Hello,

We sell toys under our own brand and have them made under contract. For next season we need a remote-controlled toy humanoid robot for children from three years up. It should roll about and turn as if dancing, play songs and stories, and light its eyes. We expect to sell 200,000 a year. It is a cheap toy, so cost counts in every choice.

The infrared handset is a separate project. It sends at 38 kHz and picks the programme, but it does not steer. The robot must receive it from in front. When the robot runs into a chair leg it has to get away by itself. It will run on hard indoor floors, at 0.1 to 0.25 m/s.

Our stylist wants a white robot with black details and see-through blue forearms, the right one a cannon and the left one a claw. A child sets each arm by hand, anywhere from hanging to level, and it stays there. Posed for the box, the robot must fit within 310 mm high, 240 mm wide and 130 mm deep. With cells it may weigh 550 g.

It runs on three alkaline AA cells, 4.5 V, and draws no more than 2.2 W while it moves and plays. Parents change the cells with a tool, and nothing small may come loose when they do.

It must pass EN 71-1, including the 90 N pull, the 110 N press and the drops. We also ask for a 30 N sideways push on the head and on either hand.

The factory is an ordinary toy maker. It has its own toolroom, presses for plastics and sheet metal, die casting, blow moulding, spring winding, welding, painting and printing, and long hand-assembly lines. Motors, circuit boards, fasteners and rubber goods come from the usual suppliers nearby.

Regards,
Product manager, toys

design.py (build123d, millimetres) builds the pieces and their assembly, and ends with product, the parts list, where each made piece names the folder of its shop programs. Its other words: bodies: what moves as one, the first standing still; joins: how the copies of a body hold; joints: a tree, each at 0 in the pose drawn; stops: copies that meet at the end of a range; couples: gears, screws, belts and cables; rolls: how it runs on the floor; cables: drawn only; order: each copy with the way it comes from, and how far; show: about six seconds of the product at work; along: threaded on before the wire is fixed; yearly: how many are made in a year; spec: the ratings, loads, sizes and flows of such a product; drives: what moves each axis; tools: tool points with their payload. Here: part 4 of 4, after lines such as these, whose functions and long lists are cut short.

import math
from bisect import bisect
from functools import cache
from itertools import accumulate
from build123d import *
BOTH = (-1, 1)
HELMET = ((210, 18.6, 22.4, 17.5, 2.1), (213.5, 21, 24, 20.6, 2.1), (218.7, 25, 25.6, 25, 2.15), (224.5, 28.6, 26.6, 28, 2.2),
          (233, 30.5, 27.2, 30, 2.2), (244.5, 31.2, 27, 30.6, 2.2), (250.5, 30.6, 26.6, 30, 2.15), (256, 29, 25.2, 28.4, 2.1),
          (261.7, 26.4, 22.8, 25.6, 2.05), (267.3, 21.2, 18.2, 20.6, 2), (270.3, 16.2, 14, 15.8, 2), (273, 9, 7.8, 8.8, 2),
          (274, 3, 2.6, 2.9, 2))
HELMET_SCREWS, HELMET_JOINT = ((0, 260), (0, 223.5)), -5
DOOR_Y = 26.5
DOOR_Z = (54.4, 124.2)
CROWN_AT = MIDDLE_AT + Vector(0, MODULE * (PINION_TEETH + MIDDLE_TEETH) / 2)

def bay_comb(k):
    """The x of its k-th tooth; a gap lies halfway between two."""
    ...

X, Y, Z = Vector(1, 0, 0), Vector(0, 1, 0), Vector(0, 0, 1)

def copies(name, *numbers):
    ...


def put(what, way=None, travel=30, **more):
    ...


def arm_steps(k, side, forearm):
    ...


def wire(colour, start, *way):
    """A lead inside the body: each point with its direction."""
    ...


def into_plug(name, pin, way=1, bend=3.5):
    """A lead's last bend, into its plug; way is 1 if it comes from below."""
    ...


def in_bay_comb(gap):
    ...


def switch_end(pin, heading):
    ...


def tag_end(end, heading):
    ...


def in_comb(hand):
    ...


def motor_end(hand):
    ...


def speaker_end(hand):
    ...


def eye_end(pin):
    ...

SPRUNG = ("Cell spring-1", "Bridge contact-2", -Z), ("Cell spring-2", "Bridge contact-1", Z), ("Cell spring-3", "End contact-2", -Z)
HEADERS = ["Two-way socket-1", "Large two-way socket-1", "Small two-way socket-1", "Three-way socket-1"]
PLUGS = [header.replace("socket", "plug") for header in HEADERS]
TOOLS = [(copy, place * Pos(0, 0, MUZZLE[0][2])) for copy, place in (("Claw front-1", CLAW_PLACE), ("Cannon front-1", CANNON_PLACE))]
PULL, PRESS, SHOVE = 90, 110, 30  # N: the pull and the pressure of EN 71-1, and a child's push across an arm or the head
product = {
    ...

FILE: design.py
    # Supply: three AA cells, 4.5 V, up to 0.49 A in play, and 0.7 A into the motor as it starts; plus runs through the slide switch,
    # the only hard stop, to plug J1, the polarity guard Q5 and the 0.75 A resettable fuse F1.
    # Rail 4.5 V: motor (diode D3, which keeps its voltage off the rail when the toy is pushed; 0.25 A resettable fuse F2, which a stall
    # trips; transistors Q1 and Q6 to Q8, a bridge that also runs it backwards; plug J2, two leads through the legs),
    # speaker (transistor Q2, plug J3), eye lamps (transistors Q3 and Q4, plug
    # J4, three leads through the neck). J1 is a two-way PH, J2 an XH, J3 a ZH and J4 a three-way PH, so no two leads can be swapped.
    # Rail 3.3 V, 30 mA, from regulator U3: controller U1, sound memory U2 and the infrared receiver U4, all on the main board. No
    # brake, encoder or fan. Every lead is laid and plugged in the open back, and the front comes off without any.
    # Switched on, it plays and dances by itself. The handset, which picks the programme and has no steering keys, is a unit of its own and
    # is left out
    "cables": [
        wire("red", tag_end(0, Z), ((-16, 7.4, 80), Z), in_bay_comb(0), ((-9, 5, 123), (0.5, -0.1, 1)), switch_end(0, Y)),
        wire("red", switch_end(1, -Y), ((-2, 2, 141), (-0.8, -0.8, 0.6)), ((-19, -15, 153), (-0.6, -0.7, 0.7)), *into_plug("battery", 1)),
        wire("black", tag_end(1, (-0.3, -1, 0.3)), ((10, -3, 127), (-0.8, -0.5, 0.8)), ((-17, -16, 152), (-0.6, -0.6, 0.7)),
             *into_plug("battery", 2)),
        *[wire(colour, motor_end(hand), ((35, CROWN_AT.Y + 4.4 * hand, 52.5), (0, -0.4 * hand, 1)), in_comb(hand),
               ((2 + hand, CROWN_AT.Y + hand, 60 + hand), (-1, 0, 0.7)), ((bay_comb(pin + 0.5), 7.4, 84), Z), in_bay_comb(pin),
               ((hand - 10, -12, 138), (-0.1, -0.8, 1)), *into_plug("motor", pin))
          for colour, hand, pin in (("orange", -1, 1), ("yellow", 1, 2))],
        *[wire("white", speaker_end(hand), ((9 - hand, 0, 157 + hand), (0.6, -1, -0.15)), ((19 - hand, -17, 157.5), (0.4, -1, 0.5)),
               *into_plug("speaker", pin)) for hand, pin in ((1, 1), (-1, 2))],
        # The eyes' leads pass beside the boss of the helmet's lower screw
        *[wire(colour, eye_end(pin), ((1.4 * pin + 5, pin - 1, HELMET_SCREWS[1][1]), -Z), ((1.4 * pin - 2, 0, 211), -Z),
               ((1.8 * pin + 6, -13, 196.5), (0.4, -1, -0.4)), *into_plug("eyes", pin, -1))
          for colour, pin in (("red", 1), ("green", 2), ("blue", 3))],
    ],
    "order": [
        {"group": "board", "steps": [put("Main board-1"), put("Infrared receiver-1", -Y, 10), put(HEADERS, -Y, 10)]},
        *[{"group": f"contact {k}", "steps": [put(contact), put(spring, way, 10)]} for k, (spring, contact, way) in enumerate(SPRUNG, 1)],
        {"group": "eyes", "steps": [put("Eye board-1"), put(copies("Eye lamp", 1, 2), -Y, 10)]},
        {"group": "head", "steps": [put("Helmet front-1"), put("Visor-1", -Y), put("@eyes", Y), put(copies("Tiny screw", 1, 2), Y),
                                    put("Helmet back-1", Y), put(copies("Long screw", 7, 8), Y, 45)]},
        arm_steps(1, "Left", "Claw"),
        arm_steps(2, "Right", "Cannon"),
        *[{"group": f"wheel {k}", "steps": [put(f"Driven wheel-{k}"), put(f"Tyre-{k}", X * -hand, 10)]} for k, hand in enumerate(BOTH, 1)],
        {"group": "axle", "steps": [put("Drive axle-1"), put("Axle crown-1", -X), put("@wheel 1", -X, 20), put("@wheel 2", X, 20)]},
        {"group": "shaft", "steps": [put("Drive shaft-1"), put("Output gear-1", Z, 10)]},
        {"group": "motor", "steps": [put(["Motor-1", "Motor shaft-1"]), put("Motor pinion-1", -X, 12), put("Motor capacitor-1", X, 10)]},
        {"group": "gearbox", "steps": [
            put("Gearbox base-1"), put("Turret bush-1", -Z, 15), put("Turret top-1", -Z, 15), put("@shaft", Z, 35),
            # Gearbox and turret are both still open, so the shaft's top end stands on an anvil while the pinion is pressed on
            put("Turret pinion-1", -Z, 15), put("@axle", -Z), put("Turret cover-1", -Z, 20), put(copies("Small screw", 9, 10), -Z, 20),
            put(copies("Gear pin", 1, 2), Z, 25), put("Middle cluster-1", Z, 20), put("Crown cluster-1", Z, 20),
            put("@motor", Z, 20), put("Gearbox lid-1", Z, 15), put(copies("Long screw", 13, 14), Z, 20)]},
        {"group": "idlers", "steps": [put("Idler axle-1"), put("Idler-1", -X, 15), put("Idler-2", X, 15)]},
        {"group": "chassis", "steps": [put("Sole-1"), put("@gearbox", Z), put(copies("Long screw", 15, 16, 17), Z, 35), put("@idlers", Z)]},
        {"group": "front", "steps": [put("Body front-1"), put(["Chest dome-1", "Belt insert-1", *copies("Instep insert", 1, 2)], -Y, 40)]},
        put("Body back-1"), put("End contact-1", Y), *[put(f"@contact {k}", Y) for k in (1, 2, 3)],
        put(["Switch body-1", "Switch lever-1"], -Y, 45), put(copies("Tiny screw", 3, 4), -Y, 40),
        put([f"Speaker {part}-1" for part in ("basket", "cone", "gasket", "terminals")], -Y, 45), put(copies("Short screw", 1, 2), -Y, 45),
        put("@board", -Y, 20), put(copies("Long screw", 19, 20), -Y, 20),
        put("@chassis", -Y, 60), put(copies("Long screw", 11, 12), -Z, 15), put("@head", -Y, 60),
        put(PLUGS, -Y, 15), put("@left arm", -Y, 45), put("@right arm", -Y, 45),
        put("@front", -Y, 75), put(copies("Long screw", *range(1, 7)), Y, 55), put(copies("Long screw", 9, 10), -Z, 15),
        put(copies("Cell", 1, 2, 3), Y), put("Screw keeper-1", Y, 10),
        put("Battery door-1", Vector(0, 1, 1).normalized(), 20, turn={"at": (0, DOOR_Y + 0.3, DOOR_Z[0]), "axis": -X, "angle": 30}),
        put("Long screw-18", Y, 15),
    ],
    "show": [
        {"light": True, "seconds": 0.4},
        {"move": {"drive shaft": 1080, "turret": -1080, "right shoulder": 50}, "seconds": 1.5},
        {"move": {"drive shaft": 1260, "left shoulder": 110, "right shoulder": -40}, "seconds": 1.2},
        {"move": {"drive shaft": 1440, "left shoulder": -30, "right shoulder": 140}, "seconds": 1.4},
        {"move": {"drive shaft": 2520, "turret": -2160, "left shoulder": 0, "right shoulder": 0}, "seconds": 1.5},
    ],
    "spec": {
        "size": [None, None, 275], "volts": 4.5, "watts": 2.2,
        "grams": 463,
        "loads": [
            {"on": "Helmet front-1", "newtons": PULL, "way": Z},
            {"on": "Helmet front-1", "newtons": SHOVE, "way": X, "at": (0, 0, HELMET[-1][0])},
            {"on": "Chest dome-1", "newtons": PRESS, "way": Y},
            *[{"on": copy, "newtons": newtons, "way": way} for copy, place in TOOLS
              for newtons, way in ((PULL, -Plane(place).z_dir), (SHOVE, X))],
        ],
    },
}
